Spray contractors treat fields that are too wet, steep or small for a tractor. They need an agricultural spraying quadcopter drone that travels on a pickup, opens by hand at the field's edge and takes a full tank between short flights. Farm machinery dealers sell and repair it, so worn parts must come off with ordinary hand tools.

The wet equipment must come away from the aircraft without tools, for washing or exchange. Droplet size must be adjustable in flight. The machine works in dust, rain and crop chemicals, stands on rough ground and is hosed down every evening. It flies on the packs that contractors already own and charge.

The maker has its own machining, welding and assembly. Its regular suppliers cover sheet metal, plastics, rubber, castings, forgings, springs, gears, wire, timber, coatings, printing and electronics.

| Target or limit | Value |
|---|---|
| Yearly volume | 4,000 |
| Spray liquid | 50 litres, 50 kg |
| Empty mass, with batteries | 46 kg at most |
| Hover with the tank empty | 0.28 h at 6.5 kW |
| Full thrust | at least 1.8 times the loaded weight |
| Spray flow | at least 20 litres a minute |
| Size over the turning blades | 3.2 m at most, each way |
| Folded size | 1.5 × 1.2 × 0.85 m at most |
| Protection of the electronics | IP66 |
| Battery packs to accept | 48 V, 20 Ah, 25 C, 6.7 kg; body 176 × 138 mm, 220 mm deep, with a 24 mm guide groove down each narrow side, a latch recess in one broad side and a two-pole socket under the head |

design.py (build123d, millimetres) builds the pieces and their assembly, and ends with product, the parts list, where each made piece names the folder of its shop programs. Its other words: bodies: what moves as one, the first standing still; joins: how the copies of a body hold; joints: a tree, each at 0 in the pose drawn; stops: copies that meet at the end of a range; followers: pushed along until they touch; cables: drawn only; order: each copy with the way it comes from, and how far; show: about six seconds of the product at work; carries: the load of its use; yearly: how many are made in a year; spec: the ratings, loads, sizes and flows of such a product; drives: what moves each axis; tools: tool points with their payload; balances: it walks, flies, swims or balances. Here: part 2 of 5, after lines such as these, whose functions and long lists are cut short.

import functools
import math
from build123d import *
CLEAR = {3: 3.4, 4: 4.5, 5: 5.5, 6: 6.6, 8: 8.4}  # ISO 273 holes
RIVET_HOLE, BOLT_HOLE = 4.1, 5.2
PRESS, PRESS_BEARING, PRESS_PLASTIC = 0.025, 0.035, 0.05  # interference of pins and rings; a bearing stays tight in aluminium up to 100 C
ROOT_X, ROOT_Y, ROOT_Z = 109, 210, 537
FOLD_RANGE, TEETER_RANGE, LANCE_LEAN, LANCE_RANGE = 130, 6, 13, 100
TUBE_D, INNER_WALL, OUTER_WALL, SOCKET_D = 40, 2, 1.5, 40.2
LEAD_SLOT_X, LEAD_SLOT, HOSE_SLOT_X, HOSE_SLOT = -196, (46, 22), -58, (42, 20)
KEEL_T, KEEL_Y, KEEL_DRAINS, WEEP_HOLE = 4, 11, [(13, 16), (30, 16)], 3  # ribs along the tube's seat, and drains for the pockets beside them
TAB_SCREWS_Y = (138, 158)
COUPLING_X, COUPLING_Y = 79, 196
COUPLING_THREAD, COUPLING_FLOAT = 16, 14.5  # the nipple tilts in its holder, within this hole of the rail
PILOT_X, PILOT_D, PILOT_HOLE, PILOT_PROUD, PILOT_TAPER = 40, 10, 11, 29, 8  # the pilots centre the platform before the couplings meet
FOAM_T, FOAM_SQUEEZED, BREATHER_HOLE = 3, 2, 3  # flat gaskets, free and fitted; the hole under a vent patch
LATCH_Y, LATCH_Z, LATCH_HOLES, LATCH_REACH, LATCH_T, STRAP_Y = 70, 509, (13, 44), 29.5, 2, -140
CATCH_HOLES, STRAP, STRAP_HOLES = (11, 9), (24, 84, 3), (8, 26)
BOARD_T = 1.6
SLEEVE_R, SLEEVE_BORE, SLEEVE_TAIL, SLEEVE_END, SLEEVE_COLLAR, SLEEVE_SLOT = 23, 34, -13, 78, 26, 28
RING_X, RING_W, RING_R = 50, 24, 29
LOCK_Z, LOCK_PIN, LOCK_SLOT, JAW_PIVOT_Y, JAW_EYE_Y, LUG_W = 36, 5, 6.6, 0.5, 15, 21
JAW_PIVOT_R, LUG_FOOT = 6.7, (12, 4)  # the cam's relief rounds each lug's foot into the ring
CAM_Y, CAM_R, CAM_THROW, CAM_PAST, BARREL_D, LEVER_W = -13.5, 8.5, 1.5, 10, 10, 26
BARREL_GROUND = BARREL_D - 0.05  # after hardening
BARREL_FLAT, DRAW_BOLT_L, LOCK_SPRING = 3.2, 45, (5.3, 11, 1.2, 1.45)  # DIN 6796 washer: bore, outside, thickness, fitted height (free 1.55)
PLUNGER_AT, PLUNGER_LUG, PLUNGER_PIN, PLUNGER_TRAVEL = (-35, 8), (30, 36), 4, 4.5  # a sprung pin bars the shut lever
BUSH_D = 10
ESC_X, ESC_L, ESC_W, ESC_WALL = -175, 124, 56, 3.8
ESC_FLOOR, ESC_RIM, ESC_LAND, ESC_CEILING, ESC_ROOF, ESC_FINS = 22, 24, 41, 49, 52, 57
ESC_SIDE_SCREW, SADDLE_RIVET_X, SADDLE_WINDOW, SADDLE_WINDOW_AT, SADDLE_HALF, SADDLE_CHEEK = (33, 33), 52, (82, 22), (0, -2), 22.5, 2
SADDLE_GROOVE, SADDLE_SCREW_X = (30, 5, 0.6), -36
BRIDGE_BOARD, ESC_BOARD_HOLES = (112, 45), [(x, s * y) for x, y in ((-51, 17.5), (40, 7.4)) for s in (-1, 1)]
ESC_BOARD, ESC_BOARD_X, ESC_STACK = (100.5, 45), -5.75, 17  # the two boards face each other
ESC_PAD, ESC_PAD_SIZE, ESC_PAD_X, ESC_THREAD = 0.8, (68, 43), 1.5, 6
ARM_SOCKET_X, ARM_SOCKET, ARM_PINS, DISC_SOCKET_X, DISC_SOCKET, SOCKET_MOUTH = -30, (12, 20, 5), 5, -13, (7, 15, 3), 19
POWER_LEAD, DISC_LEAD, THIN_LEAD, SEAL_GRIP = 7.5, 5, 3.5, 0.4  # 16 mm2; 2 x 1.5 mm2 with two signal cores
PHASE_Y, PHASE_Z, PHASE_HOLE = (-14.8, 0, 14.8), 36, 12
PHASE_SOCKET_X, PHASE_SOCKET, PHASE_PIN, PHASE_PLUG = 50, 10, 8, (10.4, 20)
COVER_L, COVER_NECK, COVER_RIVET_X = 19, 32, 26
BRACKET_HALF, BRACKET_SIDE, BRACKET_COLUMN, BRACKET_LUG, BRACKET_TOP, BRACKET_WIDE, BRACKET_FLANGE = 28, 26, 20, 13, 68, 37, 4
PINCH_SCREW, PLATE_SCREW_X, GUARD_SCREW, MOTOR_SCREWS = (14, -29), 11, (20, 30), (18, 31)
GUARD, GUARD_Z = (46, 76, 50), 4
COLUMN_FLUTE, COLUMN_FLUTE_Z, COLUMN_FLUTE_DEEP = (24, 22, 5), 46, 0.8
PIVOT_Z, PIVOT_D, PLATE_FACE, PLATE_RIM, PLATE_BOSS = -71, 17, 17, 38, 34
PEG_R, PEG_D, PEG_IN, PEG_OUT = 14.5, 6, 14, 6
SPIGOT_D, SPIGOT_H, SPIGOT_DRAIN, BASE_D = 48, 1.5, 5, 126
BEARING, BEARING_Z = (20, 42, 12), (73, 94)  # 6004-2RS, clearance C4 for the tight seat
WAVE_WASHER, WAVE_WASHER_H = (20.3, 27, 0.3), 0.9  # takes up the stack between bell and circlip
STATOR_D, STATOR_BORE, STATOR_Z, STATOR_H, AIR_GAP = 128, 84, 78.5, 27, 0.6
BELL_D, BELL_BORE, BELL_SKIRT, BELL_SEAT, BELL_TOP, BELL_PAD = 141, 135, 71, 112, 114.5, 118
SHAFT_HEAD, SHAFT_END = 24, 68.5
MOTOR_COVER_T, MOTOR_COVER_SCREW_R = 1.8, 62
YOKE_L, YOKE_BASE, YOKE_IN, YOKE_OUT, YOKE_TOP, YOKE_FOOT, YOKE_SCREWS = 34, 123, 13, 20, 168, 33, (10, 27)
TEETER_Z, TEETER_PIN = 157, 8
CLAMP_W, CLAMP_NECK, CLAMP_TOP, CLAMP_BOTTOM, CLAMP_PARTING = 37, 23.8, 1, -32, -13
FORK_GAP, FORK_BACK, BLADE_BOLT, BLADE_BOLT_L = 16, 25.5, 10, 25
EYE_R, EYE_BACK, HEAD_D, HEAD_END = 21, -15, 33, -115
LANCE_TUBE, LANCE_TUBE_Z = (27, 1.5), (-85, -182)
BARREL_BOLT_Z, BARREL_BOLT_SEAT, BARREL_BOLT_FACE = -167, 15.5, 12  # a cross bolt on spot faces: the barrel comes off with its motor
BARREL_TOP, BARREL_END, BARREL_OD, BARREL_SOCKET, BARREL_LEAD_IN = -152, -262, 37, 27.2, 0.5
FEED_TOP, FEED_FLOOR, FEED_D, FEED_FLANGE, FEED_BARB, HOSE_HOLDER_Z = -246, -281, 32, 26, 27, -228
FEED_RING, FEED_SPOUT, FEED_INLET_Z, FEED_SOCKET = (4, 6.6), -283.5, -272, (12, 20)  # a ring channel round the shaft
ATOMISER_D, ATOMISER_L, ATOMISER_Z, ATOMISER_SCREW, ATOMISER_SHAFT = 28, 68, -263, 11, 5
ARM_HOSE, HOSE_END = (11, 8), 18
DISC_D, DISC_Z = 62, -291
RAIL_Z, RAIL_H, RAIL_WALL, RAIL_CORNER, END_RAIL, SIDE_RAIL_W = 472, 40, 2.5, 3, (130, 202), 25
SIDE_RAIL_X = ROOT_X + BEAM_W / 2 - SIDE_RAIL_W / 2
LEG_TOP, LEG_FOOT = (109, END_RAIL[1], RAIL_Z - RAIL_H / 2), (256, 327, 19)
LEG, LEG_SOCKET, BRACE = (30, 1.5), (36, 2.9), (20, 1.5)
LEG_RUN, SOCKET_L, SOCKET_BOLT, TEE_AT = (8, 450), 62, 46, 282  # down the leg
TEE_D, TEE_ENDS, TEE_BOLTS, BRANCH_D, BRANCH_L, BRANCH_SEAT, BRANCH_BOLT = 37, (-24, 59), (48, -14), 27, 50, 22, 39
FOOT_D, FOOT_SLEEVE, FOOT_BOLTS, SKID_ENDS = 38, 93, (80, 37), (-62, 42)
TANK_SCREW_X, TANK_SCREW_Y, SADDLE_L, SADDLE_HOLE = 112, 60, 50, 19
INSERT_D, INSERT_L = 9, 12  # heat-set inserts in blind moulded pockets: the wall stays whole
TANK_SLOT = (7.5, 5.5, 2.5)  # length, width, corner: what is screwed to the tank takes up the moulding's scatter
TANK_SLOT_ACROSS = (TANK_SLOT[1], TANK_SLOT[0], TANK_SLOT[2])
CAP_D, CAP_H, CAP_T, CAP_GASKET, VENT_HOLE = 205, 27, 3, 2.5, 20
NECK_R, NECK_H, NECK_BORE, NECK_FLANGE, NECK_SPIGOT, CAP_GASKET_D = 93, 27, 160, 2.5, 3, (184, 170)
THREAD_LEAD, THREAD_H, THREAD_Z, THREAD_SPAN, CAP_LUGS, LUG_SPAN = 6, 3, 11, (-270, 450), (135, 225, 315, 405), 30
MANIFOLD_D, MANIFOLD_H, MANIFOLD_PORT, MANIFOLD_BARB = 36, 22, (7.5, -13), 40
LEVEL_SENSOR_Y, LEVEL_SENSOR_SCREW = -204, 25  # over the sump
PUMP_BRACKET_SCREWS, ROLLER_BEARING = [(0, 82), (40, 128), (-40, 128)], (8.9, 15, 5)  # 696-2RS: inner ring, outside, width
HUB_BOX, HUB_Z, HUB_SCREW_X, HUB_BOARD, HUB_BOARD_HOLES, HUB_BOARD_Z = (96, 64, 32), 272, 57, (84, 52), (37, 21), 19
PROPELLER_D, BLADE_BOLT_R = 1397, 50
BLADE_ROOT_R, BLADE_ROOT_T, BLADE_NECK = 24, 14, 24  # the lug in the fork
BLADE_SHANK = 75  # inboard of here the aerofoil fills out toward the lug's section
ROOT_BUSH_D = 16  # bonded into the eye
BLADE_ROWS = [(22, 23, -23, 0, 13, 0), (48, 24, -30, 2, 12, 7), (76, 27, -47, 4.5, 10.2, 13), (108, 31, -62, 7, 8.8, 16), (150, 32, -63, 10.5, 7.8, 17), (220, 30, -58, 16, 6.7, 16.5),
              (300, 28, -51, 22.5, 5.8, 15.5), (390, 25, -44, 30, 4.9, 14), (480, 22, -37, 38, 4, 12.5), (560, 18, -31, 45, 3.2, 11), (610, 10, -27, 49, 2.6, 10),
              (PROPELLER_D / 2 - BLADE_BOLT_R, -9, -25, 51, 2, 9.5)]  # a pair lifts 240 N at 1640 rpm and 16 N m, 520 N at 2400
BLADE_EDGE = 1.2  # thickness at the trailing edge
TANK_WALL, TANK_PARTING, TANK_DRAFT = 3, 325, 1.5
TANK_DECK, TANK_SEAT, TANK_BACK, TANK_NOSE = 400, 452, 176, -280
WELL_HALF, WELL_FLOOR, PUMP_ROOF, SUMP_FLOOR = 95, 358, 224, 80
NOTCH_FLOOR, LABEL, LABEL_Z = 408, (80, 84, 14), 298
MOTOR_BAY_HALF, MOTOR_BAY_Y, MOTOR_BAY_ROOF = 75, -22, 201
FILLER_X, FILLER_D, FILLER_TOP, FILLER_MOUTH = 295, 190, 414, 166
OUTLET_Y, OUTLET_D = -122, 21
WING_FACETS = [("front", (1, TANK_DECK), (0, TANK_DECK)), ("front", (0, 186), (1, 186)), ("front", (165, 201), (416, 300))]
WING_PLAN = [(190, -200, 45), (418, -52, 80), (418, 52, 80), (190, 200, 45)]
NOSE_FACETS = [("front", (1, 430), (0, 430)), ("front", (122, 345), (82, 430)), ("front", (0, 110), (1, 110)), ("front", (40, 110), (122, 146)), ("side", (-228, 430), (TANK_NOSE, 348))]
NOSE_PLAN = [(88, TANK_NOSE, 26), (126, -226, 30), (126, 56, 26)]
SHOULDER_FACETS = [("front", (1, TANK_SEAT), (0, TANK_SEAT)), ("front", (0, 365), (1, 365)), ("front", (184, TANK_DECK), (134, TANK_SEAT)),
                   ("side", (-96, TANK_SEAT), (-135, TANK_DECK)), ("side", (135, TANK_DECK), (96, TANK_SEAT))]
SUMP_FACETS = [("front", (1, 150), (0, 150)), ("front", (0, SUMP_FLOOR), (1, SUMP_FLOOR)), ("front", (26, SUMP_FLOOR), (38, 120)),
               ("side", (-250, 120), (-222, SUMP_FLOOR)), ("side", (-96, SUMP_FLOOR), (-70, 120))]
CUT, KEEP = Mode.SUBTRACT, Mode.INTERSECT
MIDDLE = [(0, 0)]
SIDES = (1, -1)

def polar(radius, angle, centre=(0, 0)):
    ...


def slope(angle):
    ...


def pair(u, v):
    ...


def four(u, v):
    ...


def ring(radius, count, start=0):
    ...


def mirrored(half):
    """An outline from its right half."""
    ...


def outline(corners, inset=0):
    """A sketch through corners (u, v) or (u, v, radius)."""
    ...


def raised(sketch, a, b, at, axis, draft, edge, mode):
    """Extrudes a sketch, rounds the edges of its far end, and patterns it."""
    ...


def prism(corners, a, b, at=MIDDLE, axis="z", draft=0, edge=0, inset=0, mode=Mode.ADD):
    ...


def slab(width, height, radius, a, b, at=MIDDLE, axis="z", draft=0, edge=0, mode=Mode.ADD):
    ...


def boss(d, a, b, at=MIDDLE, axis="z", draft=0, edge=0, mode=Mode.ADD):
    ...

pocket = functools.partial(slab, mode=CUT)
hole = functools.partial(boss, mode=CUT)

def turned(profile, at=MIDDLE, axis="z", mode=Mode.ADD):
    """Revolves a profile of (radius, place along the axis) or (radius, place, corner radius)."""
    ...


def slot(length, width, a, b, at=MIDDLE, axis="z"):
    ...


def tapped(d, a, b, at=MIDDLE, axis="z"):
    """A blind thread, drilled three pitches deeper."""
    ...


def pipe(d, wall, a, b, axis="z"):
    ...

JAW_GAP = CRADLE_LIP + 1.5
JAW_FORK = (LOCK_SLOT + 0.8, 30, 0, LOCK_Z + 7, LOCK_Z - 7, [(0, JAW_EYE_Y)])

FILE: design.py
@functools.cache
def jaw_casting():
    with BuildSketch() as band:
        Circle(RING_R)
        with Locations((JAW_EYE_Y, LOCK_Z)):
            Circle(5.5)
        Polygon((9.5, 22), (20.5, 16), (20.5, LOCK_Z), (9.5, LOCK_Z), align=None)
        Circle(SLEEVE_R - 0.7, mode=CUT)
        with Locations((JAW_GAP, 0)):
            Rectangle(60, 100, align=(Align.MAX, Align.CENTER), mode=CUT)
    with BuildSketch() as tongue:
        with Locations((JAW_PIVOT_Y, -LOCK_Z)):
            Circle(JAW_PIVOT_R)
        add(outline([(JAW_PIVOT_Y, -LOCK_Z - JAW_PIVOT_R), (16, -LOCK_Z - JAW_PIVOT_R, 10), (27, -9), (10, -24), (8, JAW_PIVOT_R - LOCK_Z), (JAW_PIVOT_Y, JAW_PIVOT_R - LOCK_Z)]))
    with BuildPart() as jaw:
        for side in SIDES:
            raised(band.sketch, 0, side * RING_W / 2, MIDDLE, "x", 2, 0, Mode.ADD)
            raised(tongue.sketch, 0, side * (LOCK_SLOT - 0.8) / 2, MIDDLE, "x", 3, 0, Mode.ADD)
            hole(4, 0, side * RING_W / 2, [(15, 24.2)], "x", draft=-3)  # cores out the lug's root
        pocket(*JAW_FORK, draft=2)
    return jaw.part


def make_lock_jaw():
    with BuildPart() as jaw:
        add(jaw_casting())
        hole(2 * SLEEVE_R, -RING_W, RING_W, axis="x")
        hole(LOCK_PIN - PRESS, -RING_W, RING_W, [(JAW_EYE_Y, LOCK_Z)], "x")
        hole(LOCK_PIN + 0.1, -RING_W, RING_W, [(JAW_PIVOT_Y, -LOCK_Z)], "x")
    return jaw.part


LEVER_PIVOT = polar(CAM_THROW, 180 + CAM_PAST, (CAM_Y, LOCK_Z))  # shut, it lies past dead centre
LEVER_FORK, LEVER_FORK_FLOOR = (12, CAM_Y - CAM_R - 11), 19  # the slot's width and end; with the lever open it takes a socket spanner


def lever_section():
    """The cam, the handle, and a heel that stops on the hinge body."""
    with BuildSketch(mode=Mode.PRIVATE) as section:
        add(outline([polar(CAM_R - 0.1, 122, (CAM_Y, LOCK_Z)), (-34, 31, 30), (-46, 19, 20), (-57, 14, 1.5), (-56, 10, 1.5), (-42, 14, 2), (-37, 2, 2.5), (-26, 2), (-26, 8), (-32, 12, 2), (-30, 22, 6),
                     (-18, 30), (CAM_Y, 31)]))
        with Locations((CAM_Y, LOCK_Z)):
            Circle(CAM_R)
        Circle(RING_R, mode=CUT)
    return section.sketch


def make_lock_lever():
    with BuildPart() as lever:
        raised(lever_section(), -LEVER_W / 2, LEVER_W / 2, MIDDLE, "x", 0, 0, Mode.ADD)
        pocket(LEVER_FORK[0], 40, 4.1, LEVER_FORK_FLOOR, 50, [(0, LEVER_FORK[1] + 20)])
        hole(BARREL_D + 0.05, -LEVER_W, LEVER_W, [LEVER_PIVOT], "x")
        hole(PLUNGER_PIN + 0.5, -LEVER_W, LEVER_W, [PLUNGER_AT], "x")
    return lever.part


def make_lever_pin():
    """The draw bolt passes through it; a lock nut on two spring washers sets the lock's grip, 2 kN, and the washers keep it as the cam wears."""
    with BuildPart() as pin:
        boss(BARREL_GROUND, -LEVER_W / 2, LEVER_W / 2, axis="x")
        for side in SIDES:
            pocket(LEVER_FORK[0], BARREL_D, 0, side * BARREL_FLAT, side * BARREL_D)
        hole(BOLT_HOLE, -BARREL_D, BARREL_D)
    return pin.part


# ---------------------------------------------------------------- speed controller
def saddle_section(bore):
    cheek = ESC_W / 2 + SADDLE_CHEEK
    with BuildSketch(mode=Mode.PRIVATE) as section:
        add(outline(mirrored([(SADDLE_HALF, -SADDLE_HALF, 19), (SADDLE_HALF, 10, 4), (cheek, 20, 3), (cheek, ESC_LAND - 1, 1), (ESC_W / 2, ESC_LAND - 1, 1), (ESC_W / 2, ESC_FLOOR)])))
        Circle(bore / 2, mode=CUT)
        for side in SIDES:
            add(outline([(side * 10, 20.4, 1), (side * 20.5, 11.5, 1.5), (side * 27.4, 20.4, 1)]), mode=CUT)
    return section.sketch


def make_controller_saddle():
    with BuildPart() as saddle:
        raised(saddle_section(SOCKET_D), -ESC_L / 2, ESC_L / 2, MIDDLE, "x", 0, 0, Mode.ADD)
        slot(*SADDLE_WINDOW, -ESC_W, ESC_W, [SADDLE_WINDOW_AT], "y")
        slot(*LEAD_SLOT, 0, ESC_RIM, [(LEAD_SLOT_X - ESC_X, 0)])
        hole(RIVET_HOLE, -ESC_W, ESC_W, pair(SADDLE_RIVET_X, 0), "y")
        hole(CLEAR[4], -ESC_W, ESC_W, pair(*ESC_SIDE_SCREW), "y")
        hole(4, 0, -ESC_W, [(SADDLE_SCREW_X, 0)])
        for side in SIDES:
            slot(*SADDLE_GROOVE[:2], side * ESC_W, side * (ESC_W / 2 + SADDLE_CHEEK - SADDLE_GROOVE[2]), [(0, ESC_SIDE_SCREW[1])], "y")
    return saddle.part


@functools.cache
def case_casting():
    with BuildPart() as case:
        slab(ESC_L, ESC_W + 1.4, 7, ESC_RIM, ESC_ROOF, draft=1.5, edge=2)
        slab(ESC_L - 14, 2.6, 1, ESC_ROOF - 1, ESC_FINS, [(0, 7 * k - 24.5) for k in range(8)], draft=4)
        boss(7, ESC_ROOF - 1, ESC_FINS, ESC_BOARD_HOLES, draft=4)
        pocket(ESC_L - 6, ESC_W - 2 * ESC_WALL, 2.5, ESC_RIM, ESC_CEILING, draft=2, edge=1)
        boss(7, ESC_CEILING + 1, ESC_CEILING - ESC_PAD, ESC_BOARD_HOLES, draft=5)
    return case.part


LIGHT, LIGHT_Z, LIGHT_HOLE = (16, 38, 3, 7), 48, (-10.5, 43)
BRIDGE_Z = ESC_CEILING - ESC_PAD
BRIDGE_FACE = BRIDGE_Z - BOARD_T
ESC_FACE = BRIDGE_FACE - ESC_STACK
ESC_BOARD_Z = ESC_FACE - BOARD_T


def make_controller_case():
    with BuildPart() as case:
        add(case_casting())
        pocket(2 * ESC_L, 4, 0, ESC_RIM, ESC_LAND, [(0, s * (ESC_W / 2 + 2)) for s in SIDES])  # lands for the saddle's cheeks
        hole(4, -ESC_W, ESC_W, pair(*ESC_SIDE_SCREW), "y")
        tapped(3, BRIDGE_Z, BRIDGE_Z + ESC_THREAD, ESC_BOARD_HOLES)
        hole(PHASE_HOLE, ESC_L / 2 - 6, ESC_L, [(y, PHASE_Z) for y in PHASE_Y], "x")
        hole(4, 6 - ESC_L / 2, -ESC_L, [LIGHT_HOLE], "x")
    return case.part


def make_controller_gasket():
    """Closed-cell foam, squeezed by a third: it is the case's floor, and grips the two sockets."""
    with BuildPart() as gasket:
        slab(ESC_L, ESC_W - 0.4, 7, 0, FOAM_T)
        for x, (wide, long, radius) in ((ARM_SOCKET_X, ARM_SOCKET), (DISC_SOCKET_X, DISC_SOCKET)):
            pocket(wide - SEAL_GRIP, long - SEAL_GRIP, radius - SEAL_GRIP / 2, 0, FOAM_T, [(x, 0)])
    return gasket.part


COVER_OUTLINE = mirrored([(30, -35, 24), (30, 47, 9)])


def make_terminal_cover():
    with BuildPart() as cover:
        prism(COVER_OUTLINE, 0, COVER_L, axis="x", draft=2, edge=4)
        boss(47, COVER_L - 1, COVER_NECK, axis="x", draft=1, edge=1)
        prism(COVER_OUTLINE, 0, COVER_L - 2.5, axis="x", draft=2, edge=1.5, inset=2.5, mode=CUT)
        hole(SOCKET_D + 0.4, COVER_L - 4, COVER_NECK, axis="x", draft=0.6)
        hole(PHASE_PLUG[0] + 0.6, 0, COVER_NECK, [(y, PHASE_Z) for y in PHASE_Y], "x")
        hole(RIVET_HOLE, 0, -TUBE_D, [(COVER_RIVET_X, 0)])
    return cover.part


# ---------------------------------------------------------------- arm end
def bracket_section(bore):
    under = BRACKET_TOP - BRACKET_FLANGE
    with BuildSketch(mode=Mode.PRIVATE) as section:
        add(outline(mirrored([(BRACKET_LUG, -36, 2), (BRACKET_LUG, -22, 2), (BRACKET_SIDE, -11, 4), (BRACKET_SIDE, 11, 2), (BRACKET_COLUMN, 18, 2), (BRACKET_COLUMN, under, 3), (BRACKET_WIDE, under, 1), (BRACKET_WIDE, BRACKET_TOP, 1)])))
        add(outline(mirrored([(BRACKET_COLUMN - 4, 24, 2), (BRACKET_COLUMN - 4, under - 1, 3)])), mode=CUT)
        Circle(bore / 2, mode=CUT)
    return section.sketch


BRACKET_SLIT, SPIGOT_FLOOR = 2, BRACKET_TOP - SPIGOT_H - 0.3


def make_motor_bracket():
    with BuildPart() as bracket:
        raised(bracket_section(TUBE_D), -BRACKET_HALF, BRACKET_HALF, MIDDLE, "x", 0, 0, Mode.ADD)
        pocket(3 * BRACKET_HALF, BRACKET_SLIT, 0, 0, -TUBE_D)
        for side in SIDES:
            pocket(*COLUMN_FLUTE, side * BRACKET_COLUMN, side * (BRACKET_COLUMN - COLUMN_FLUTE_DEEP), [(0, COLUMN_FLUTE_Z)], "y")
        hole(SPIGOT_D, BRACKET_TOP, SPIGOT_FLOOR)
        hole(SPIGOT_DRAIN, SPIGOT_FLOOR, SPIGOT_FLOOR - BRACKET_FLANGE)  # lets out what runs down the motor's hollow shaft
        hole(CLEAR[6], BRACKET_TOP, BRACKET_TOP - BRACKET_FLANGE, four(*MOTOR_SCREWS))
        hole(CLEAR[5], 0, BRACKET_SIDE, pair(*PINCH_SCREW), "y")
        hole(5, 0, -BRACKET_SIDE, pair(*PINCH_SCREW), "y")
        hole(5, -BRACKET_SIDE, BRACKET_SIDE, pair(PLATE_SCREW_X, 0), "y")
        hole(4, -BRACKET_SIDE, BRACKET_SIDE, pair(*GUARD_SCREW), "y")
    return bracket.part


GUARD_RIB = (10, 1.2)  # off the middle, proud


def make_end_guard():
    wide, high, long = GUARD
    with BuildPart() as guard:
        slab(wide, high, 8, 0, long, [(0, GUARD_Z)], "x", draft=1.5, edge=5)
        slab(4.4, high + 2 * GUARD_RIB[1], 1.6, 0, long - 6, pair(GUARD_RIB[0], GUARD_Z), "x", draft=1.5)  # ribs above and below
        pocket(wide - 5, high - 5, 5.5, 0, long - 3.5, [(0, GUARD_Z)], "x", draft=1.5, edge=2.5)
        pocket(wide - 22, high - 24, 4, long, long - 1.5, [(0, GUARD_Z)], "x", draft=20)
        slab(2.2, 11, 0, 36, 0, pair(BRACKET_COLUMN + 0.55, GUARD_SCREW[1]), "x", draft=0.7)  # the ears' roots
        slab(2.6, 10, 0, 1, -14, pair(BRACKET_COLUMN + 1.25, GUARD_SCREW[1]), "x", draft=0.6)  # ears
        hole(CLEAR[4], -wide, wide, [(GUARD_SCREW[0] - BRACKET_HALF, GUARD_SCREW[1])], "y")
    return guard.part


PLATE_OUTLINE = mirrored([(16, -113, 10), (23, -92, 20), (23, -50, 20), (19, -38, 10), (19, 10, 5)])
PLATE_PAD = mirrored([(16, -113, 10), (23, -92, 20), (23, -52, 5), (16, -40, 5)])


def peg_track(width):
    """A peg runs in a groove along this arc, whose ends stop the lance down and stowed."""
    with BuildSketch(mode=Mode.PRIVATE) as track:
        SlotArc(Edge.make_three_point_arc(*(polar(PEG_R, 90 + k * LANCE_RANGE / 2, (0, PIVOT_Z)) for k in (-1, 0, 1))), width)
    return track.sketch


def make_pivot_plate():
    with BuildPart() as plate:
        prism(PLATE_OUTLINE, BRACKET_SIDE, PLATE_RIM, axis="y", draft=2, edge=1)
        prism(PLATE_PAD, BRACKET_SIDE, PLATE_FACE, axis="y", draft=2, edge=1, inset=0.4)
        prism(PLATE_OUTLINE, PLATE_RIM, BRACKET_SIDE + 3, axis="y", draft=3, inset=2.5, mode=CUT)
        slab(2.8, 54, 0, BRACKET_SIDE + 2, PLATE_RIM - 0.3, pair(3.6, -18.5), "y", draft=2)  # ribs against a knock on the lance
        prism(PLATE_PAD, PLATE_RIM, PLATE_FACE + 3.8, axis="y", draft=2, inset=3.2, mode=CUT)
        boss(37, PLATE_FACE + 2, PLATE_BOSS - 1, [(0, PIVOT_Z)], "y", draft=1.5)
        hole(32.5, PLATE_BOSS, PLATE_FACE + 3.8, [(0, PIVOT_Z)], "y", draft=1.5)
        boss(24, PLATE_FACE + 2, PLATE_BOSS, [(0, PIVOT_Z)], "y", draft=1.5)
        hole(PIVOT_D + 0.4, PLATE_BOSS, PLATE_FACE, [(0, PIVOT_Z)], "y", draft=0.65)
        raised(peg_track(PEG_D + 4.6), PLATE_FACE + 2, PLATE_FACE + PEG_OUT + 2.6, MIDDLE, "y", 1.5, 0, Mode.ADD)
        raised(peg_track(PEG_D + 0.4), PLATE_FACE, PLATE_FACE + PEG_OUT + 0.4, MIDDLE, "y", 0.7, 0, CUT)
        hole(CLEAR[5], BRACKET_SIDE, PLATE_RIM, pair(PLATE_SCREW_X, 0), "y")
    return plate.part


# ---------------------------------------------------------------- motor and propeller
HUB_TOP = BEARING_Z[1] + BEARING[2]
BASE_VENT_R, BASE_VENTS = 54, 8


@functools.cache
def base_casting():
    """A vented floor, the bearing hub, and a ring on ribs that carries the stator. Seats have stock for turning."""
    z, seat, floor, stock = BRACKET_TOP, STATOR_BORE / 2, BRACKET_TOP + 3, 0.5
    bore, middle = BEARING[1] / 2 - stock, sum(BEARING_Z) / 2 + BEARING[2] / 2
    with BuildPart() as base:
        turned([(bore, z - SPIGOT_H), (SPIGOT_D / 2 + stock - 0.1, z - SPIGOT_H), (SPIGOT_D / 2 + stock, z), (BASE_D / 2, z), (BASE_D / 2 - 0.2, floor), (seat + 2.8, floor, 1), (seat + 2.5, STATOR_Z + stock),
                (seat + 1, STATOR_Z + stock), (seat + 0.4, HUB_TOP - 6), (seat - 2.5, HUB_TOP - 6), (seat - 3.5, floor, 1), (26, floor, 1), (25, HUB_TOP), (bore, HUB_TOP),
                (bore - 0.6, BEARING_Z[1] + stock), (18.8, BEARING_Z[1] + stock), (18.5, middle), (18.8, BEARING_Z[0] + BEARING[2] - stock), (bore - 0.8, BEARING_Z[0] + BEARING[2] - stock)])
        slab(16, 3.6, 0, floor - 1, HUB_TOP - 12, pair(32.5, 0), draft=1.5)
        slab(3.6, 16, 0, floor - 1, HUB_TOP - 12, [(0, 32.5), (0, -32.5)], draft=1.5)
        boss(11, floor - 1, z + 12, four(*MOTOR_SCREWS), draft=3)
        hole(4.2, z, z + 12, four(*MOTOR_SCREWS), draft=2)
        with BuildSketch(Plane.XY.offset(z)):
            with PolarLocations(BASE_VENT_R, BASE_VENTS):
                RectangleRounded(11, 28, 4)
        extrude(amount=3, taper=5, mode=CUT)
    return base.part


def make_motor_base():
    with BuildPart() as base:
        add(base_casting())
        r = (BEARING[1] - PRESS_BEARING) / 2
        for mouth, seat in ((BRACKET_TOP - SPIGOT_H, BEARING_Z[0] + BEARING[2]), (HUB_TOP, BEARING_Z[1])):
            turned([(0, mouth), (r + 0.5, mouth), (r, mouth + math.copysign(0.5, seat - mouth)), (r, seat), (0, seat)], mode=CUT)
        r, top = STATOR_BORE / 2 - 0.03, HUB_TOP - 6
        turned([(r, STATOR_Z), (r + 6, STATOR_Z), (r + 6, top), (r - 0.5, top), (r, top - 0.5)], mode=CUT)
        r = SPIGOT_D / 2 - 0.05
        turned([(r, BRACKET_TOP), (r + 2, BRACKET_TOP), (r + 2, BRACKET_TOP - 2), (r, BRACKET_TOP - 2)], mode=CUT)
        hole(6, BRACKET_TOP, BRACKET_TOP + 12, four(*MOTOR_SCREWS))
    return base.part


COVER_SCREWS = ring(MOTOR_COVER_SCREW_R, 3, 30)
BELL_SPIGOT, BELL_LEAD_IN, BELL_HUB = BELL_SEAT - 3, BELL_PAD - 1.2, HUB_TOP + WAVE_WASHER_H
BELL_VENT_D, BELL_VENT_R, BELL_VENTS = 20, 49, 6


@functools.cache
def bell_casting():
    r, stock = BELL_BORE / 2, 0.5
    with BuildPart() as bell:
        turned([(0, BELL_HUB - stock), (13.5, BELL_HUB - stock), (15, BELL_SEAT, 1), (r - 2.6, BELL_SEAT), (r - 2.3, BELL_SPIGOT), (r + stock - 0.2, BELL_SPIGOT), (r + stock, BELL_SEAT - stock),
                (BELL_D / 2, BELL_SEAT - stock), (BELL_D / 2 - 0.2, BELL_TOP), (17.4, BELL_TOP), (17, BELL_PAD), (0, BELL_PAD)])
        boss(8, BELL_SEAT + 1, BELL_SEAT - 1.2, COVER_SCREWS, draft=5)
        slab(YOKE_L, 2 * YOKE_FOOT + 1, 5, BELL_TOP - 1, BELL_PAD, draft=4)
        hole(BEARING[0] - 2 * stock, BELL_HUB - stock, BELL_PAD, draft=2.5)
        hole(BEARING[0] + 1, BELL_PAD, BELL_LEAD_IN, draft=45)  # leads the shaft in
        hole(BELL_VENT_D, BELL_SEAT, BELL_TOP, ring(BELL_VENT_R, BELL_VENTS), draft=5)
        with BuildSketch(Plane.XY.offset(BELL_SEAT)):  # fan ribs between the vents
            with PolarLocations(38, BELL_VENTS, 180 / BELL_VENTS):
                RectangleRounded(36, 2.6, 1.2)
        extrude(amount=-2.5, taper=6)
    return bell.part


def make_motor_bell():
    r, shaft = BELL_BORE / 2 - 0.03, BEARING[0] / 2
    with BuildPart() as bell:
        add(bell_casting())
        turned([(r - 0.5, BELL_SPIGOT), (r + 5, BELL_SPIGOT), (r + 5, BELL_SEAT), (r, BELL_SEAT), (r, BELL_SPIGOT + 0.5)], mode=CUT)
        turned([(0, BELL_HUB - 1), (16, BELL_HUB - 1), (16, BELL_HUB), (shaft, BELL_HUB), (shaft, BELL_PAD), (0, BELL_PAD)], mode=CUT)
        hole(5, BELL_SPIGOT, BELL_PAD, four(*YOKE_SCREWS))
        hole(3, BELL_SEAT - 2, BELL_PAD, COVER_SCREWS)
    return bell.part


SHAFT_BORE, SHAFT_JOURNAL, SHAFT_SEAT, CIRCLIP_SLOT = 12, BEARING[0] + 0.01, BEARING[0] + 0.04, 1.3  # journal k5, groove to DIN 471


def make_motor_shaft():
    r, groove = SHAFT_JOURNAL / 2, BEARING_Z[0] - CIRCLIP_T
    with BuildPart() as shaft:
        turned([(SHAFT_BORE / 2, SHAFT_END), (r - 0.6, SHAFT_END), (r, SHAFT_END + 0.6), (r, groove), (CIRCLIP_GROOVE / 2, groove), (CIRCLIP_GROOVE / 2, groove + CIRCLIP_SLOT), (r, groove + CIRCLIP_SLOT),
                (r, HUB_TOP + 0.5), (SHAFT_SEAT / 2, HUB_TOP + 1), (SHAFT_SEAT / 2, BELL_PAD), (SHAFT_HEAD / 2, BELL_PAD), (SHAFT_HEAD / 2, BELL_PAD + 3), (SHAFT_BORE / 2, BELL_PAD + 3)])
    return shaft.part


def make_motor_cover():
    with BuildPart() as cover:
        boss(BELL_D, 0, MOTOR_COVER_T, draft=5, edge=1)
        pocket(YOKE_L + 2, 2 * YOKE_FOOT + 3, 6, 0, MOTOR_COVER_T, draft=3)
        hole(CLEAR[3], 0, MOTOR_COVER_T, COVER_SCREWS)
        with BuildSketch():  # a grille over each of the bell's vents
            with PolarLocations(BELL_VENT_R, BELL_VENTS), GridLocations(0, 7.2, 1, 3):
                RectangleRounded(BELL_VENT_D, 5.8, 1.5)
        extrude(amount=MOTOR_COVER_T, taper=3, mode=CUT)
    return cover.part


YOKE_SECTION = mirrored([(YOKE_FOOT, BELL_PAD, 0.5), (YOKE_FOOT, YOKE_BASE, 1), (YOKE_OUT, YOKE_BASE, 2), (YOKE_OUT, YOKE_TOP + 1), (YOKE_IN, YOKE_TOP + 1), (YOKE_IN, YOKE_BASE, 1)])


def make_propeller_yoke():
    with BuildPart() as yoke:
        prism(YOKE_SECTION, -YOKE_L / 2, YOKE_L / 2, axis="x")
        with BuildSketch(Plane.XZ):
            with Locations((0, YOKE_TOP - YOKE_L / 2)):
                Rectangle(2 * YOKE_L, YOKE_L, align=(Align.CENTER, Align.MIN))
                Circle(YOKE_L / 2, mode=CUT)
        extrude(amount=YOKE_FOOT, both=True, mode=CUT)
        hole(TEETER_PIN, -YOKE_OUT, YOKE_OUT, [(0, TEETER_Z)], "y")
        hole(SHAFT_HEAD + 0.1, BELL_PAD, YOKE_BASE + 1)  # pilots on the shaft's head
        hole(CLEAR[5], BELL_PAD, YOKE_BASE, four(*YOKE_SCREWS))
    return yoke.part


@functools.cache
def clamp_forging():
    half, neck, end = CLAMP_W / 2, CLAMP_NECK / 2 + 2.8, BLADE_BOLT_R + CLAMP_W / 2
    plan = mirrored([(22, -neck, 4), (29, -half, 5), (end, -half, 18), (end, half, 18), (29, half, 5), (22, neck, 4)])
    with BuildPart() as eye:
        prism(mirrored([(15, -8), (9.5, 10, 9)]), -neck, neck, axis="y")
        slab(40, 2 * neck - 0.4, 0, CLAMP_PARTING, 12, draft=3, mode=KEEP)
    with BuildPart() as clamp:
        for face in (CLAMP_TOP, CLAMP_BOTTOM):
            prism(plan, CLAMP_PARTING, face, draft=3, edge=2)
        add(eye.part)
    return clamp.part


CLAMP_WAIST, CLAMP_SEAT = 46, CLAMP_TOP - BLADE_BOLT_L - 0.3  # the bolt's head draws the fork onto the washers before its shoulder seats


def make_propeller_clamp():
    with BuildPart() as clamp:
        add(clamp_forging())
        pocket(CLAMP_WAIST, 20, 3, -40, 20, [(0, s * (CLAMP_NECK / 2 + 10)) for s in SIDES])
        pocket(60, FORK_GAP, 0, -CLAMP_W, CLAMP_W, pair(FORK_BACK + 30, CLAMP_PARTING), "y")
        hole(BUSH_D, -CLAMP_W, CLAMP_W, axis="y")
        hole(BLADE_BOLT, CLAMP_TOP, CLAMP_SEAT, pair(BLADE_BOLT_R, 0))
        hole(8, CLAMP_SEAT, CLAMP_BOTTOM, pair(BLADE_BOLT_R, 0))
    return clamp.part

def blade_section(row, hand):
    """The upper and lower points of one section, from the leading to the trailing edge."""
    x, lead, trail, rise, thick, pitch = row
    upper, lower, arch = [], [], min(0.17, pitch / 40)
    for f in (0, 0.03, 0.1, 0.22, 0.4, 0.6, 0.8, 1):
        fullness = 10 * (0.2969 * math.sqrt(f) - 0.126 * f - 0.3516 * f**2 + 0.2843 * f**3 - 0.1036 * f**4)  # NACA four-digit section
        half = (BLADE_EDGE + (thick - BLADE_EDGE) * max(fullness, 0) ** min(x / BLADE_SHANK, 1)) / 2
        y = lead + (trail - lead) * f
        camber = rise + y * slope(pitch) + arch * (lead - trail) * (f * (1 - f) - 0.2)
        upper.append(Vector(x, hand * y, camber + half))
        lower.append(Vector(x, hand * y, camber - half))
    return upper, lower


def blade(hand):
    """hand 1 turns anticlockwise, seen from above."""
    sections = []
    for row in BLADE_ROWS:
        upper, lower = blade_section(row, hand)
        faces = [Edge.make_spline(points, parameters=list(range(len(points)))) for points in (upper, lower[::-1])]
        sections.append(Face(Wire([faces[0], Edge.make_line(upper[-1], lower[-1]), faces[1], Edge.make_line(lower[0], upper[0])])))
    r = BLADE_ROOT_R
    with BuildPart() as part:
        loft(sections)
        for side in SIDES:
            prism([(-r, -r, r - 0.5), (BLADE_NECK, -r), (BLADE_NECK, r), (-r, r, r - 0.5)], 0, side * BLADE_ROOT_T / 2, draft=3)
        hole(ROOT_BUSH_D + 0.2, -BLADE_ROOT_T, BLADE_ROOT_T)
    return part.part


def make_blade_ccw():
    return blade(1)


def make_blade_cw():
    return blade(-1)


# ---------------------------------------------------------------- lance
PEG_HOLES = pair(*polar(PEG_R, 90 - LANCE_RANGE / 2 + LANCE_LEAN))  # for a left and a right lance
HEAD_BORE = [(0, HEAD_END), (LANCE_TUBE[0] / 2 + 0.35, HEAD_END), (LANCE_TUBE[0] / 2 + 0.05, LANCE_TUBE_Z[0]), (12.9, LANCE_TUBE_Z[0]), (11.8, -26), (10.5, -12), (0, -12)]
INSERT_WAIST, PEG_DRILL = PLATE_BOSS - 9, PEG_D - PRESS_PLASTIC


@functools.cache
def head_moulding():
    with BuildPart() as head:
        boss(2 * EYE_R, 0, PLATE_FACE, axis="y", draft=1.5, edge=1.5)
        boss(2 * EYE_R, 0, EYE_BACK, axis="y", draft=1.5)
        turned([(0, -12), (13, -12), (HEAD_D / 2 - 1, -26, 10), (HEAD_D / 2, HEAD_END, 1), (0, HEAD_END)])
        hole(2 * EYE_R - 6, EYE_BACK - 2, PLATE_FACE - 4, axis="y", draft=1, edge=1)
        boss(PIVOT_D - 0.2, PLATE_FACE, PLATE_BOSS - 3, axis="y", draft=0.6, edge=0.6)  # the pivot
        for end in (PLATE_BOSS, PLATE_FACE - 5):
            hole(8.76, INSERT_WAIST, end, axis="y", draft=-0.5)  # for an M8 heat-set insert
        boss(PEG_D + 5, PLATE_FACE - 3, PLATE_FACE - PEG_IN - 2.7, PEG_HOLES, "y", draft=1)
        hole(PEG_D - 1, PLATE_FACE, PLATE_FACE - PEG_IN - 1, PEG_HOLES, "y", draft=1)
        turned(HEAD_BORE, mode=CUT)
    return head.part


def make_lance_head():
    with BuildPart() as head:
        add(head_moulding())
        hole(PEG_DRILL, PLATE_FACE, PLATE_FACE - PEG_IN, PEG_HOLES, "y")  # blind: the plate's groove shuts the peg in
    return head.part


def make_lance_tube():
    with BuildPart() as tube:
        pipe(*LANCE_TUBE, *LANCE_TUBE_Z)
        hole(BOLT_HOLE, -LANCE_TUBE[0], LANCE_TUBE[0], [(0, BARREL_BOLT_Z)], "y")
    return tube.part


@functools.cache
def barrel_casting():
    """The disc motor's heat sink, in the rotor's wash: the motor is bonded into its taper with heat-conducting silicone."""
    r, tube = BARREL_OD / 2, LANCE_TUBE[0] / 2
    with BuildPart() as barrel:
        turned([(tube - 0.2, BARREL_TOP), (tube + 2, BARREL_TOP), (r - 0.6, -196, 120), (r + 0.1, BARREL_END), (FEED_D / 2 + 0.25, BARREL_END), (FEED_D / 2 - 0.1, FEED_TOP),
                (ATOMISER_D / 2, ATOMISER_Z + ATOMISER_L), (tube - 1.1, LANCE_TUBE_Z[1])])
    return barrel.part


BARREL_DRAIN = [(0, ATOMISER_Z + ATOMISER_L + WEEP_HOLE / 2)]  # just over the motor, behind the hose


def make_atomiser_barrel():
    with BuildPart() as barrel:
        add(barrel_casting())
        hole(BARREL_SOCKET, BARREL_TOP, LANCE_TUBE_Z[1])
        hole(BARREL_SOCKET + 2 * BARREL_LEAD_IN, BARREL_TOP, BARREL_TOP - BARREL_LEAD_IN, draft=45)
        hole(WEEP_HOLE, 0, BARREL_OD, BARREL_DRAIN, "x")
        hole(BOLT_HOLE, -BARREL_OD, BARREL_OD, [(0, BARREL_BOLT_Z)], "y")
        for side in SIDES:
            hole(BARREL_BOLT_FACE, side * BARREL_OD, side * BARREL_BOLT_SEAT, [(0, BARREL_BOLT_Z)], "y")
    return barrel.part


FEED_ROOF = ATOMISER_Z - 3
MOTOR_POCKET = [(0, FEED_TOP), (ATOMISER_D / 2 + 0.3, FEED_TOP), (ATOMISER_D / 2 + 0.1, ATOMISER_Z), (0, ATOMISER_Z)]
FEED_INLET = [(0, FEED_SOCKET[1]), (ARM_HOSE[1] / 2 + 0.15, FEED_SOCKET[1]), (ARM_HOSE[1] / 2 + 0.05, FEED_SOCKET[0]), (3.2, FEED_SOCKET[0]), (3.1, 5), (0, 5)], [(0, FEED_INLET_Z)], "x"


def feed_underside():
    """The hollows that open downward: the ring channel, the shaft's way and the room round the motor's screws."""
    inner, outer = FEED_RING
    with BuildPart(mode=Mode.PRIVATE) as hollows:
        turned([(outer + 1.4, FEED_ROOF), (FEED_D / 2 - 2.1, FEED_ROOF), (FEED_D / 2 - 1.9, FEED_FLOOR), (outer + 1.2, FEED_FLOOR)])
        slab(16, 10.4, 0, FEED_ROOF, FEED_FLOOR, [(-12, 0)], draft=0.8, mode=CUT)
        turned([(inner + 0.1, FEED_ROOF), (outer - 0.1, FEED_ROOF), (outer + 0.1, FEED_SPOUT), (inner - 0.1, FEED_SPOUT)])
        boss(ATOMISER_SHAFT + 0.9, FEED_SPOUT, ATOMISER_Z, draft=0.6)
        boss(CLEAR[3], FEED_ROOF, ATOMISER_Z, [(0, s * ATOMISER_SCREW) for s in SIDES])
    return hollows.part.rotate(Axis.Z, 180)


def make_feed_piece():
    """Holds the disc's motor, and pours the liquid all round the shaft into the disc's cup."""
    r, spout = FEED_D / 2, FEED_RING[1] + 1.2
    with BuildPart() as feed:
        turned([(0, FEED_SPOUT), (spout - 0.1, FEED_SPOUT), (spout, FEED_FLOOR), (FEED_FLANGE, FEED_FLOOR), (FEED_FLANGE, FEED_FLOOR + 2), (r, FEED_FLOOR + 2.4), (r, BARREL_END), (r - 0.15, FEED_TOP - 1),
                (r - 0.6, FEED_TOP), (0, FEED_TOP)])
        boss(11.2, r - 3, FEED_SOCKET[1], *FEED_INLET[1:])
        turned(MOTOR_POCKET, mode=CUT)
        add(feed_underside(), mode=CUT)
        turned(*FEED_INLET, mode=CUT)
    return feed.part


DISC_HUB = 7


def flat_shaft(d, flat, a, b, mode=Mode.ADD):
    """A D section: flat is the size across it."""
    with BuildSketch(mode=Mode.PRIVATE) as section:
        Circle(d / 2)
        with Locations((0, flat - d / 2)):
            Rectangle(d, d, align=(Align.CENTER, Align.MIN), mode=CUT)
    raised(section.sketch, a, b, MIDDLE, "z", 0, 0, mode)


def make_atomiser_disc():
    r = DISC_D / 2
    with BuildPart() as disc:
        # The liquid spins up in the cup round the hub, and spills evenly over its rim onto the vanes.
        turned([(0, 0), (r, 0), (r - 0.2, 1.2), (11.6, 2.2), (11.4, 5), (10.2, 5), (9.2, 2.2), (5, 2.2), (4, DISC_HUB), (0, DISC_HUB)])
        with BuildSketch(Plane.XY.offset(1)):
            with PolarLocations(r - 9.5, 18):
                Rectangle(17, 1.4)
        extrude(amount=4.5, taper=2)
        flat_shaft(ATOMISER_SHAFT + 0.05, ATOMISER_SHAFT - 0.45, 2, DISC_HUB, CUT)
        hole(CLEAR[3], 0, 2)
    return disc.part


# ---------------------------------------------------------------- module frame
LEG_WAY = Vector(LEG_TOP) - Vector(LEG_FOOT)
LEG_SPLAY = LEG_WAY.get_angle(Vector(0, 0, 1))
LEG_RAKE = 90 - LEG_WAY.get_angle(Vector(0, -1, 0))  # of brace and skid, from square to the leg
LEG_BOLTS = [SOCKET_BOLT, *(TEE_AT - b for b in TEE_BOLTS), *(LEG_WAY.length - b for b in FOOT_BOLTS)]
TEE_CENTRE = Vector(LEG_TOP) - LEG_WAY.normalized() * TEE_AT
BOLT_SEAT, BRANCH_BOLT_SEAT = 19, 14
RAIL_HALF = END_RAIL[1] - RAIL_H / 2
RAIL_HOLE_X = ROOT_X - SIDE_RAIL_X
RAIL_SCREWS, RAIL_KEY_HOLE = [(TANK_SCREW_X - SIDE_RAIL_X, s * TANK_SCREW_Y) for s in SIDES], 10.5
RAIL_HEADS, RAIL_HEAD_HOLE = [(RAIL_HOLE_X, s * y) for s in SIDES for y in TAB_SCREWS_Y], 12  # room for the platform's screw heads
CATCH_Z = LATCH_Z - LATCH_REACH
STRAP_Z = RAIL_Z - 16
RAIL_RIVETS = [*((LATCH_Y + s * CATCH_HOLES[1], CATCH_Z - CATCH_HOLES[0] - RAIL_Z) for s in SIDES), *((STRAP_Y, STRAP_Z + h - RAIL_Z) for h in STRAP_HOLES)]


def box_tube(width, half, axis):
    slab(width, RAIL_H, RAIL_CORNER, -half, half, axis=axis)
    pocket(width - 2 * RAIL_WALL, RAIL_H - 2 * RAIL_WALL, RAIL_CORNER - RAIL_WALL, -half, half, axis=axis)


def make_end_rail():
    with BuildPart() as rail:
        box_tube(RAIL_H, END_RAIL[0], "x")
        hole(COUPLING_THREAD, 0, -RAIL_H, pair(COUPLING_X, COUPLING_Y - END_RAIL[1]))
        hole(COUPLING_FLOAT, 0, RAIL_H, pair(COUPLING_X, COUPLING_Y - END_RAIL[1]))
        hole(PILOT_D + 0.2, 0, RAIL_H, [(PILOT_X, 0)])
        hole(CLEAR[6], 0, -RAIL_H, [(PILOT_X, 0)])
    return rail.part


PILOT_FOOT, PILOT_TIP, PILOT_THREAD = RAIL_WALL - RAIL_H, 4, 12


def make_pilot_pin():
    """Stands on the rail's lower wall and is steadied by the upper one."""
    with BuildPart() as pin:
        turned([(0, PILOT_FOOT), (PILOT_D / 2, PILOT_FOOT), (PILOT_D / 2, PILOT_PROUD - PILOT_TAPER), (PILOT_TIP / 2, PILOT_PROUD), (0, PILOT_PROUD)])
        tapped(6, PILOT_FOOT, PILOT_FOOT + PILOT_THREAD)
    return pin.part


def make_side_rail():
    with BuildPart() as rail:
        box_tube(SIDE_RAIL_W, RAIL_HALF, "y")
        hole(RAIL_HEAD_HOLE, 0, RAIL_H, RAIL_HEADS)
        hole(RAIL_KEY_HOLE, 0, RAIL_H, RAIL_SCREWS)
        pocket(*TANK_SLOT_ACROSS, 0, -RAIL_H, RAIL_SCREWS)
        hole(RIVET_HOLE, 0, SIDE_RAIL_W, RAIL_RIVETS, "x")
    return rail.part


def leg_frame(sx, sy):
    """z runs up the leg, y toward the brace."""
    up = Vector(sx * LEG_WAY.X, sy * LEG_WAY.Y, LEG_WAY.Z)
    return Plane((sx * LEG_TOP[0], sy * LEG_TOP[1], LEG_TOP[2]), x_dir=Vector(0, -sy, 0).cross(up), z_dir=up).location


def socket_frame(sx, sy):
    """z runs up the leg, y lies level."""
    up = Vector(sx * LEG_WAY.X, sy * LEG_WAY.Y, LEG_WAY.Z)
    return Plane(leg_frame(sx, sy).position, x_dir=up.cross(Vector(0, 0, 1)).cross(up), z_dir=up).location


def make_leg_socket():
    with BuildPart() as socket:
        pipe(*LEG_SOCKET, -SOCKET_L, 20)
        split(bisect_by=Plane((0, 0, 0), z_dir=(slope(LEG_SPLAY), 0, 1)), keep=Keep.BOTTOM)
        hole(BOLT_HOLE, -LEG[0], LEG[0], [(0, -SOCKET_BOLT)], "y")
    return socket.part


def socket_bolt_angle(hand):
    """Of the socket's bolt about the leg, from the tee's bolts."""
    way = (leg_frame(hand, 1).inverse() * socket_frame(hand, 1)).y_axis.direction
    return math.degrees(math.atan2(way.Y, way.X))


def leg(hand):
    with BuildPart() as tube:
        pipe(*LEG, -LEG_RUN[0], -LEG_RUN[1])
        hole(BOLT_HOLE, -LEG[0], LEG[0], [(0, -b) for b in LEG_BOLTS[1:]], "x")
        with Locations(Pos(Z=-SOCKET_BOLT) * Rot(Z=socket_bolt_angle(hand)) * Rot(Y=90)):
            Cylinder(BOLT_HOLE / 2, 2 * LEG[0], mode=CUT)
    return tube.part


def make_leg_a():
    return leg(1)


def make_leg_b():
    return leg(-1)


def make_brace():
    with BuildPart() as brace:
        pipe(*BRACE, BRANCH_SEAT - TEE_CENTRE.Y, TEE_CENTRE.Y - BRANCH_SEAT, "y")
        hole(BOLT_HOLE, -BRACE[0], BRACE[0], pair(TEE_CENTRE.Y - BRANCH_BOLT, 0), "x")
    return brace.part


SHELL_GAP = 0.3  # between the halves of a tee or a foot, so that their bolts clamp the tubes


def half_shell(whole, side):
    """A fitting whose bores don't cross at a right angle is moulded in two halves"""
    return whole.split(Plane.YZ.offset(side * SHELL_GAP / 2), Keep.TOP if side > 0 else Keep.BOTTOM)


def tee_bores():
    r = BRACE[0] / 2
    with BuildPart(mode=Mode.PRIVATE) as branch:
        turned([(0, BRANCH_L), (r, BRANCH_L), (r, BRANCH_SEAT), (r - 0.8, BRANCH_SEAT - 0.8), (r - 0.8, 0), (0, 0)], axis="y")
    with BuildPart(mode=Mode.PRIVATE) as bores:
        boss(LEG[0], *TEE_ENDS)
        add(Rot(X=LEG_RAKE) * branch.part)
    return bores.part


@functools.cache
def brace_tee():
    low, high = TEE_ENDS
    with BuildPart() as branch:
        turned([(0, 0), (BRANCH_D / 2, 0), (BRANCH_D / 2, BRANCH_L - 0.6, 1), (BRACE[0] / 2 - 1, BRANCH_L), (0, BRANCH_L)], axis="y")
        for side in SIDES:
            boss(12, side * 8, side * BRANCH_BOLT_SEAT, [(BRANCH_BOLT, 0)], "x", draft=4)
        hole(BOLT_HOLE, -BRANCH_D, BRANCH_D, [(BRANCH_BOLT, 0)], "x")
    with BuildPart() as tee:
        turned([(0, low), (LEG[0] / 2 - 1, low), (TEE_D / 2, low + 0.6, 1), (TEE_D / 2, high - 0.6, 1), (LEG[0] / 2 - 1, high), (0, high)])
        add(Rot(X=LEG_RAKE) * branch.part)
        for side in SIDES:
            boss(12, side * 12, side * BOLT_SEAT, [(0, z) for z in TEE_BOLTS], "x", draft=4)
        add(tee_bores(), mode=CUT)
        hole(BOLT_HOLE, -TEE_D, TEE_D, [(0, z) for z in TEE_BOLTS], "x")
    return tee.part


def make_tee_half_a():
    return half_shell(brace_tee(), 1)


def make_tee_half_b():
    return half_shell(brace_tee(), -1)


FOOT_WALL, FOOT_SEAT = 3.2, LEG_WAY.length - LEG_RUN[1]


def skid(inset):
    r, toe, heel = FOOT_D / 2 - inset, SKID_ENDS[0] + inset, SKID_ENDS[1] - inset
    with BuildPart(mode=Mode.PRIVATE) as body:
        turned([(0, toe), (r, toe + r / 8, 8 - inset), (r, heel - r / 8, 10 - inset), (0, heel)], axis="y")
    return Rot(X=LEG_RAKE) * body.part


def foot_hollow():
    with BuildPart(mode=Mode.PRIVATE) as hollow:
        turned([(0, FOOT_SLEEVE), (LEG[0] / 2, FOOT_SLEEVE), (LEG[0] / 2, FOOT_SEAT), (13.4, FOOT_SEAT - 0.2), (13, -2), (0, -2)])
        add(skid(FOOT_WALL))
    return hollow.part


@functools.cache
def foot():
    r = FOOT_D / 2
    with BuildPart() as shoe:
        turned([(0, 0), (r - 3, 0), (r - 1.2, FOOT_SEAT), (r - 0.8, FOOT_SLEEVE - 0.6, 1), (LEG[0] / 2 - 1, FOOT_SLEEVE), (0, FOOT_SLEEVE)])
        add(skid(0))
        for side in SIDES:
            boss(12, side * 12, side * BOLT_SEAT, [(0, z) for z in FOOT_BOLTS], "x", draft=4)
        add(foot_hollow(), mode=CUT)
        hole(BOLT_HOLE, -FOOT_D, FOOT_D, [(0, z) for z in FOOT_BOLTS], "x")
    return shoe.part


def make_foot_half_a():
    return half_shell(foot(), 1)


def make_foot_half_b():
    return half_shell(foot(), -1)


BELLY_IN, BELLY_OUT = WING_FACETS[2][1:]
BELLY_SLOPE = math.degrees(math.atan2(BELLY_OUT[1] - BELLY_IN[1], BELLY_OUT[0] - BELLY_IN[0]))
SADDLE_RISE = (BELLY_IN[1] + (TEE_CENTRE.X - BELLY_IN[0]) * slope(BELLY_SLOPE) - TEE_CENTRE.Z) * math.cos(math.radians(BELLY_SLOPE))
SADDLE_BORE = BRACE[0] + 0.2


def tank_saddle_section(bore):
    with BuildSketch(mode=Mode.PRIVATE) as section:
        add(outline(mirrored([(13, -13, 12.5), (13, SADDLE_RISE - 3, 1), (26, SADDLE_RISE - 3, 1), (26, SADDLE_RISE, 1), (9.5, SADDLE_RISE, 1), (9.5, 13, 1)])))
        Circle(bore / 2, mode=CUT)
    return section.sketch


def make_tank_saddle():
    with BuildPart() as saddle:
        raised(tank_saddle_section(SADDLE_BORE), -SADDLE_L / 2, SADDLE_L / 2, MIDDLE, "y", 0, 0, Mode.ADD)
        pocket(*TANK_SLOT, 0, SADDLE_RISE, pair(SADDLE_HOLE, 0))
    return saddle.part


TANK_SADDLES = [Rot(Z=turn) * Pos(TEE_CENTRE.X, 0, TEE_CENTRE.Z) * Rot(Y=-BELLY_SLOPE) for turn in (0, 180)]
HUB_PLACE = Plane((0, TANK_BACK, HUB_Z), x_dir=(-1, 0, 0), z_dir=(0, 1, 0)).location
LEVEL_SENSOR = Pos(0, LEVEL_SENSOR_Y, NOTCH_FLOOR)
TANK_INSERTS = [*(Pos(x, y, TANK_SEAT) for x, y in four(TANK_SCREW_X, TANK_SCREW_Y)),
                *(saddle * Pos(s * SADDLE_HOLE, 0, SADDLE_RISE) * Rot(X=180) for saddle in TANK_SADDLES for s in SIDES),
                *(HUB_PLACE * Pos(X=s * HUB_SCREW_X) for s in SIDES), *(LEVEL_SENSOR * Pos(X=s * LEVEL_SENSOR_SCREW) for s in SIDES),
                *(Pos(x, y, PUMP_ROOF) * Rot(X=180) for x, y in PUMP_BRACKET_SCREWS)]


# ---------------------------------------------------------------- tank
def tank_lobe(facets, radius, inset, plan=None):
    """One rounded lobe of the tank, all its faces moved in by inset."""
    with BuildPart(mode=Mode.PRIVATE) as lobe:
        if plan:
            with BuildSketch(mode=Mode.PRIVATE) as section:
                add(outline(mirrored(plan)))
                if inset:
                    offset(amount=-inset)
            extrude(section.sketch, TANK_SEAT, (0, 0, 1))
        else:
            Box(1000, 1000, 1000)
        for view, a, b in facets:
            for side in SIDES if view == "front" and a[1] != b[1] else (1,):
                spot = (lambda u, v: Vector(side * u, 0, v)) if view == "front" else (lambda u, v: Vector(0, u, v))
                outward = spot(b[1] - a[1], a[0] - b[0]).normalized()
                split(bisect_by=Plane(spot(*a) - outward * inset, z_dir=outward), keep=Keep.BOTTOM)
        upright = lobe.edges().filter_by(Axis.Z, tolerance=3)
        fillet([e for e in lobe.edges() if e not in upright], radius - inset)
    return lobe.part


def blend(builder, radius):
    """Rounds the creases that the last feature left."""
    beside = {}
    for face in builder.faces():
        for edge in face.edges():
            beside.setdefault(edge, []).append(face)
    creases = [e for e, faces in beside.items() if len(faces) == 2 and faces[0].normal_at(e @ 0.5).get_angle(faces[1].normal_at(e @ 0.5)) > 2]
    fillet(creases, radius)


@functools.cache
def tank_skin(inset):
    wide = 2 * (WELL_HALF + inset)
    with BuildPart(mode=Mode.PRIVATE) as skin:
        add(tank_lobe(WING_FACETS, 18, inset, WING_PLAN))
        add(tank_lobe(NOSE_FACETS, 14, inset, NOSE_PLAN))
        blend(skin, 6 + inset)
        add(tank_lobe(SHOULDER_FACETS, 10, inset))
        blend(skin, 4 + inset)
        add(tank_lobe(SUMP_FACETS, 9, inset))
        blend(skin, 4 + inset)
        boss(FILLER_D - 2 * inset, TANK_DECK - 20, FILLER_TOP - inset, pair(FILLER_X, 0), edge=6 - inset)
        blend(skin, 2 + inset)
        pocket(wide + 6, 430 + 2 * inset, 12 + inset, TANK_SEAT + 10, WELL_FLOOR - inset, [(0, 40)], draft=TANK_DRAFT, edge=6 + inset)  # battery well
        blend(skin, 6 - inset)
        pocket(84 + 2 * inset, 200, 12 + inset, TANK_SEAT, 408 - inset, [(0, -220)], draft=4, edge=6 + inset)  # notch between the horns
        blend(skin, 5 - inset)
        pocket(2 * (MOTOR_BAY_HALF + inset), 120 + 2 * inset, 12 + inset, 100, MOTOR_BAY_ROOF + inset, [(0, MOTOR_BAY_Y + 60)], draft=TANK_DRAFT, edge=6 + inset)  # for the pumps' motors
        blend(skin, 8 - inset)
        pocket(wide + 14, 200 + 2 * inset, 12 + inset, 100, PUMP_ROOF + inset, [(0, 148)], draft=TANK_DRAFT, edge=6 + inset)  # pump bay
        blend(skin, 6 - inset)
        pocket(wide - 14, 100 + 2 * inset, 6 + inset, PUMP_ROOF - 20, TANK_DECK, [(0, TANK_BACK + 50)])  # hose bay
        blend(skin, 5 - inset)
        wide, high, radius = LABEL
        slab(wide + 4 - inset, high + 4 - inset, radius + 2 - inset / 2, TANK_NOSE + inset + 1, TANK_NOSE + inset - 2, [(0, LABEL_Z)], "y", draft=40)  # label field
        with BuildPart(mode=Mode.PRIVATE) as insert:
            boss(INSERT_D + 2 * inset, 0, -INSERT_L - inset, edge=1 + 1.3 * inset)
            if inset:
                boss(INSERT_D + 5 * inset, 0, -2 * inset, draft=45)  # the melt gathers round its foot
        add([place * insert.part for place in TANK_INSERTS], mode=CUT)
    return skin.part


def make_tank():
    with BuildPart() as tank:
        add(tank_skin(0))
        add(tank_skin(TANK_WALL), mode=CUT)
        hole(FILLER_MOUTH, FILLER_TOP + 1, FILLER_TOP - 8, pair(FILLER_X, 0))
        hole(OUTLET_D, SUMP_FLOOR - 1, SUMP_FLOOR + 8, [(0, OUTLET_Y)])
    return tank.part


def thread_rib(section, start, end):
    """A section of (radius, height), swept along the cap's helix between two angles."""
    path = Edge.make_helix(THREAD_LEAD, THREAD_LEAD * (end - start) / 360, NECK_R, (0, 0, section[0][1]))
    return Pos(Z=THREAD_LEAD * start / 360) * Rot(Z=start) * Solid.sweep(Plane.XZ.location * outline(section).face(), path, is_frenet=True)


def flank(radius, lift=0):
    """A point of the thread's bearing flank."""
    return radius, THREAD_Z + (radius - NECK_R) * slope(15) + lift


def make_filler_neck():
    r, crest, bore, spigot = NECK_R, NECK_R + THREAD_H, NECK_BORE / 2, FILLER_MOUTH / 2 - 0.2
    rib = thread_rib([flank(r - 1), flank(crest), flank(crest, 1.5), flank(r - 1, 3.8)], *THREAD_SPAN)
    with BuildPart() as neck:  # spin-welded to the tank
        turned([(bore, -NECK_SPIGOT), (spigot - 0.2, -NECK_SPIGOT), (spigot, 0), (crest - 0.1, 0), (crest, NECK_FLANGE), (r, NECK_FLANGE), (r, NECK_H),
                (r - 3.2, NECK_H), (r - 3.7, 3, 1.5), (bore + 0.2, 3)])
        add(rib)
    return neck.part


CAP_SKIRT = NECK_R + THREAD_H + 0.4
CAP_RISE = NECK_H + CAP_GASKET


def lug_windows():
    """Room over each lug of the cap, for the steel that forms it."""
    lift = -CAP_RISE - 0.05
    section = [flank(NECK_R + 0.2, lift), flank(CAP_SKIRT + 0.5, lift), (CAP_SKIRT + 0.8, CAP_T), (NECK_R - 1, CAP_T)]
    return [thread_rib(section, angle - LUG_SPAN / 2 - 0.5, angle + LUG_SPAN / 2 + 0.5) for angle in CAP_LUGS]


def make_tank_cap():
    r, rim, seat, lift = CAP_SKIRT, CAP_T - CAP_H, CAP_GASKET_D[1] / 2 + 0.25, -CAP_RISE
    section = [flank(NECK_R + 0.4, lift), flank(r + 1, lift), flank(r + 1, lift - 3.8), flank(NECK_R + 0.6, lift - 2.4)]
    lugs = [thread_rib(section, angle - LUG_SPAN / 2, angle + LUG_SPAN / 2) for angle in CAP_LUGS]
    windows = lug_windows()
    with BuildPart() as cap:
        turned([(VENT_HOLE / 2, 0), (seat - 2, 0), (seat - 1.8, -3), (seat, -3), (seat, 0), (r, 0), (r + 0.4, rim), (r + 3.4, rim), (r + 2.8, CAP_T, 1.2), (VENT_HOLE / 2, CAP_T)])
        with BuildSketch(Plane.XY.offset(rim)):  # grip ribs, in twelve pairs
            for turn in (-3, 3):
                with PolarLocations(CAP_D / 2 - 2.4, 12, turn):
                    RectangleRounded(4.8, 3, 1.2)
        extrude(amount=CAP_H - 3, taper=1.5)
        turned([(r + 1, rim), (CAP_D / 2 + 0.3, rim), (CAP_D / 2 + 0.2, rim + 2.5), (r + 1, rim + 2.5)])
        add(lugs)
        add(windows, mode=CUT)
    return cap.part


def make_cap_gasket():
    with BuildPart() as gasket:
        boss(CAP_GASKET_D[0], 0, 3)
        hole(CAP_GASKET_D[1], 0, 3)
    return gasket.part


BARB_BORE = [(0, MANIFOLD_BARB), (3.8, MANIFOLD_BARB), (3.45, 5), (0, 5)]
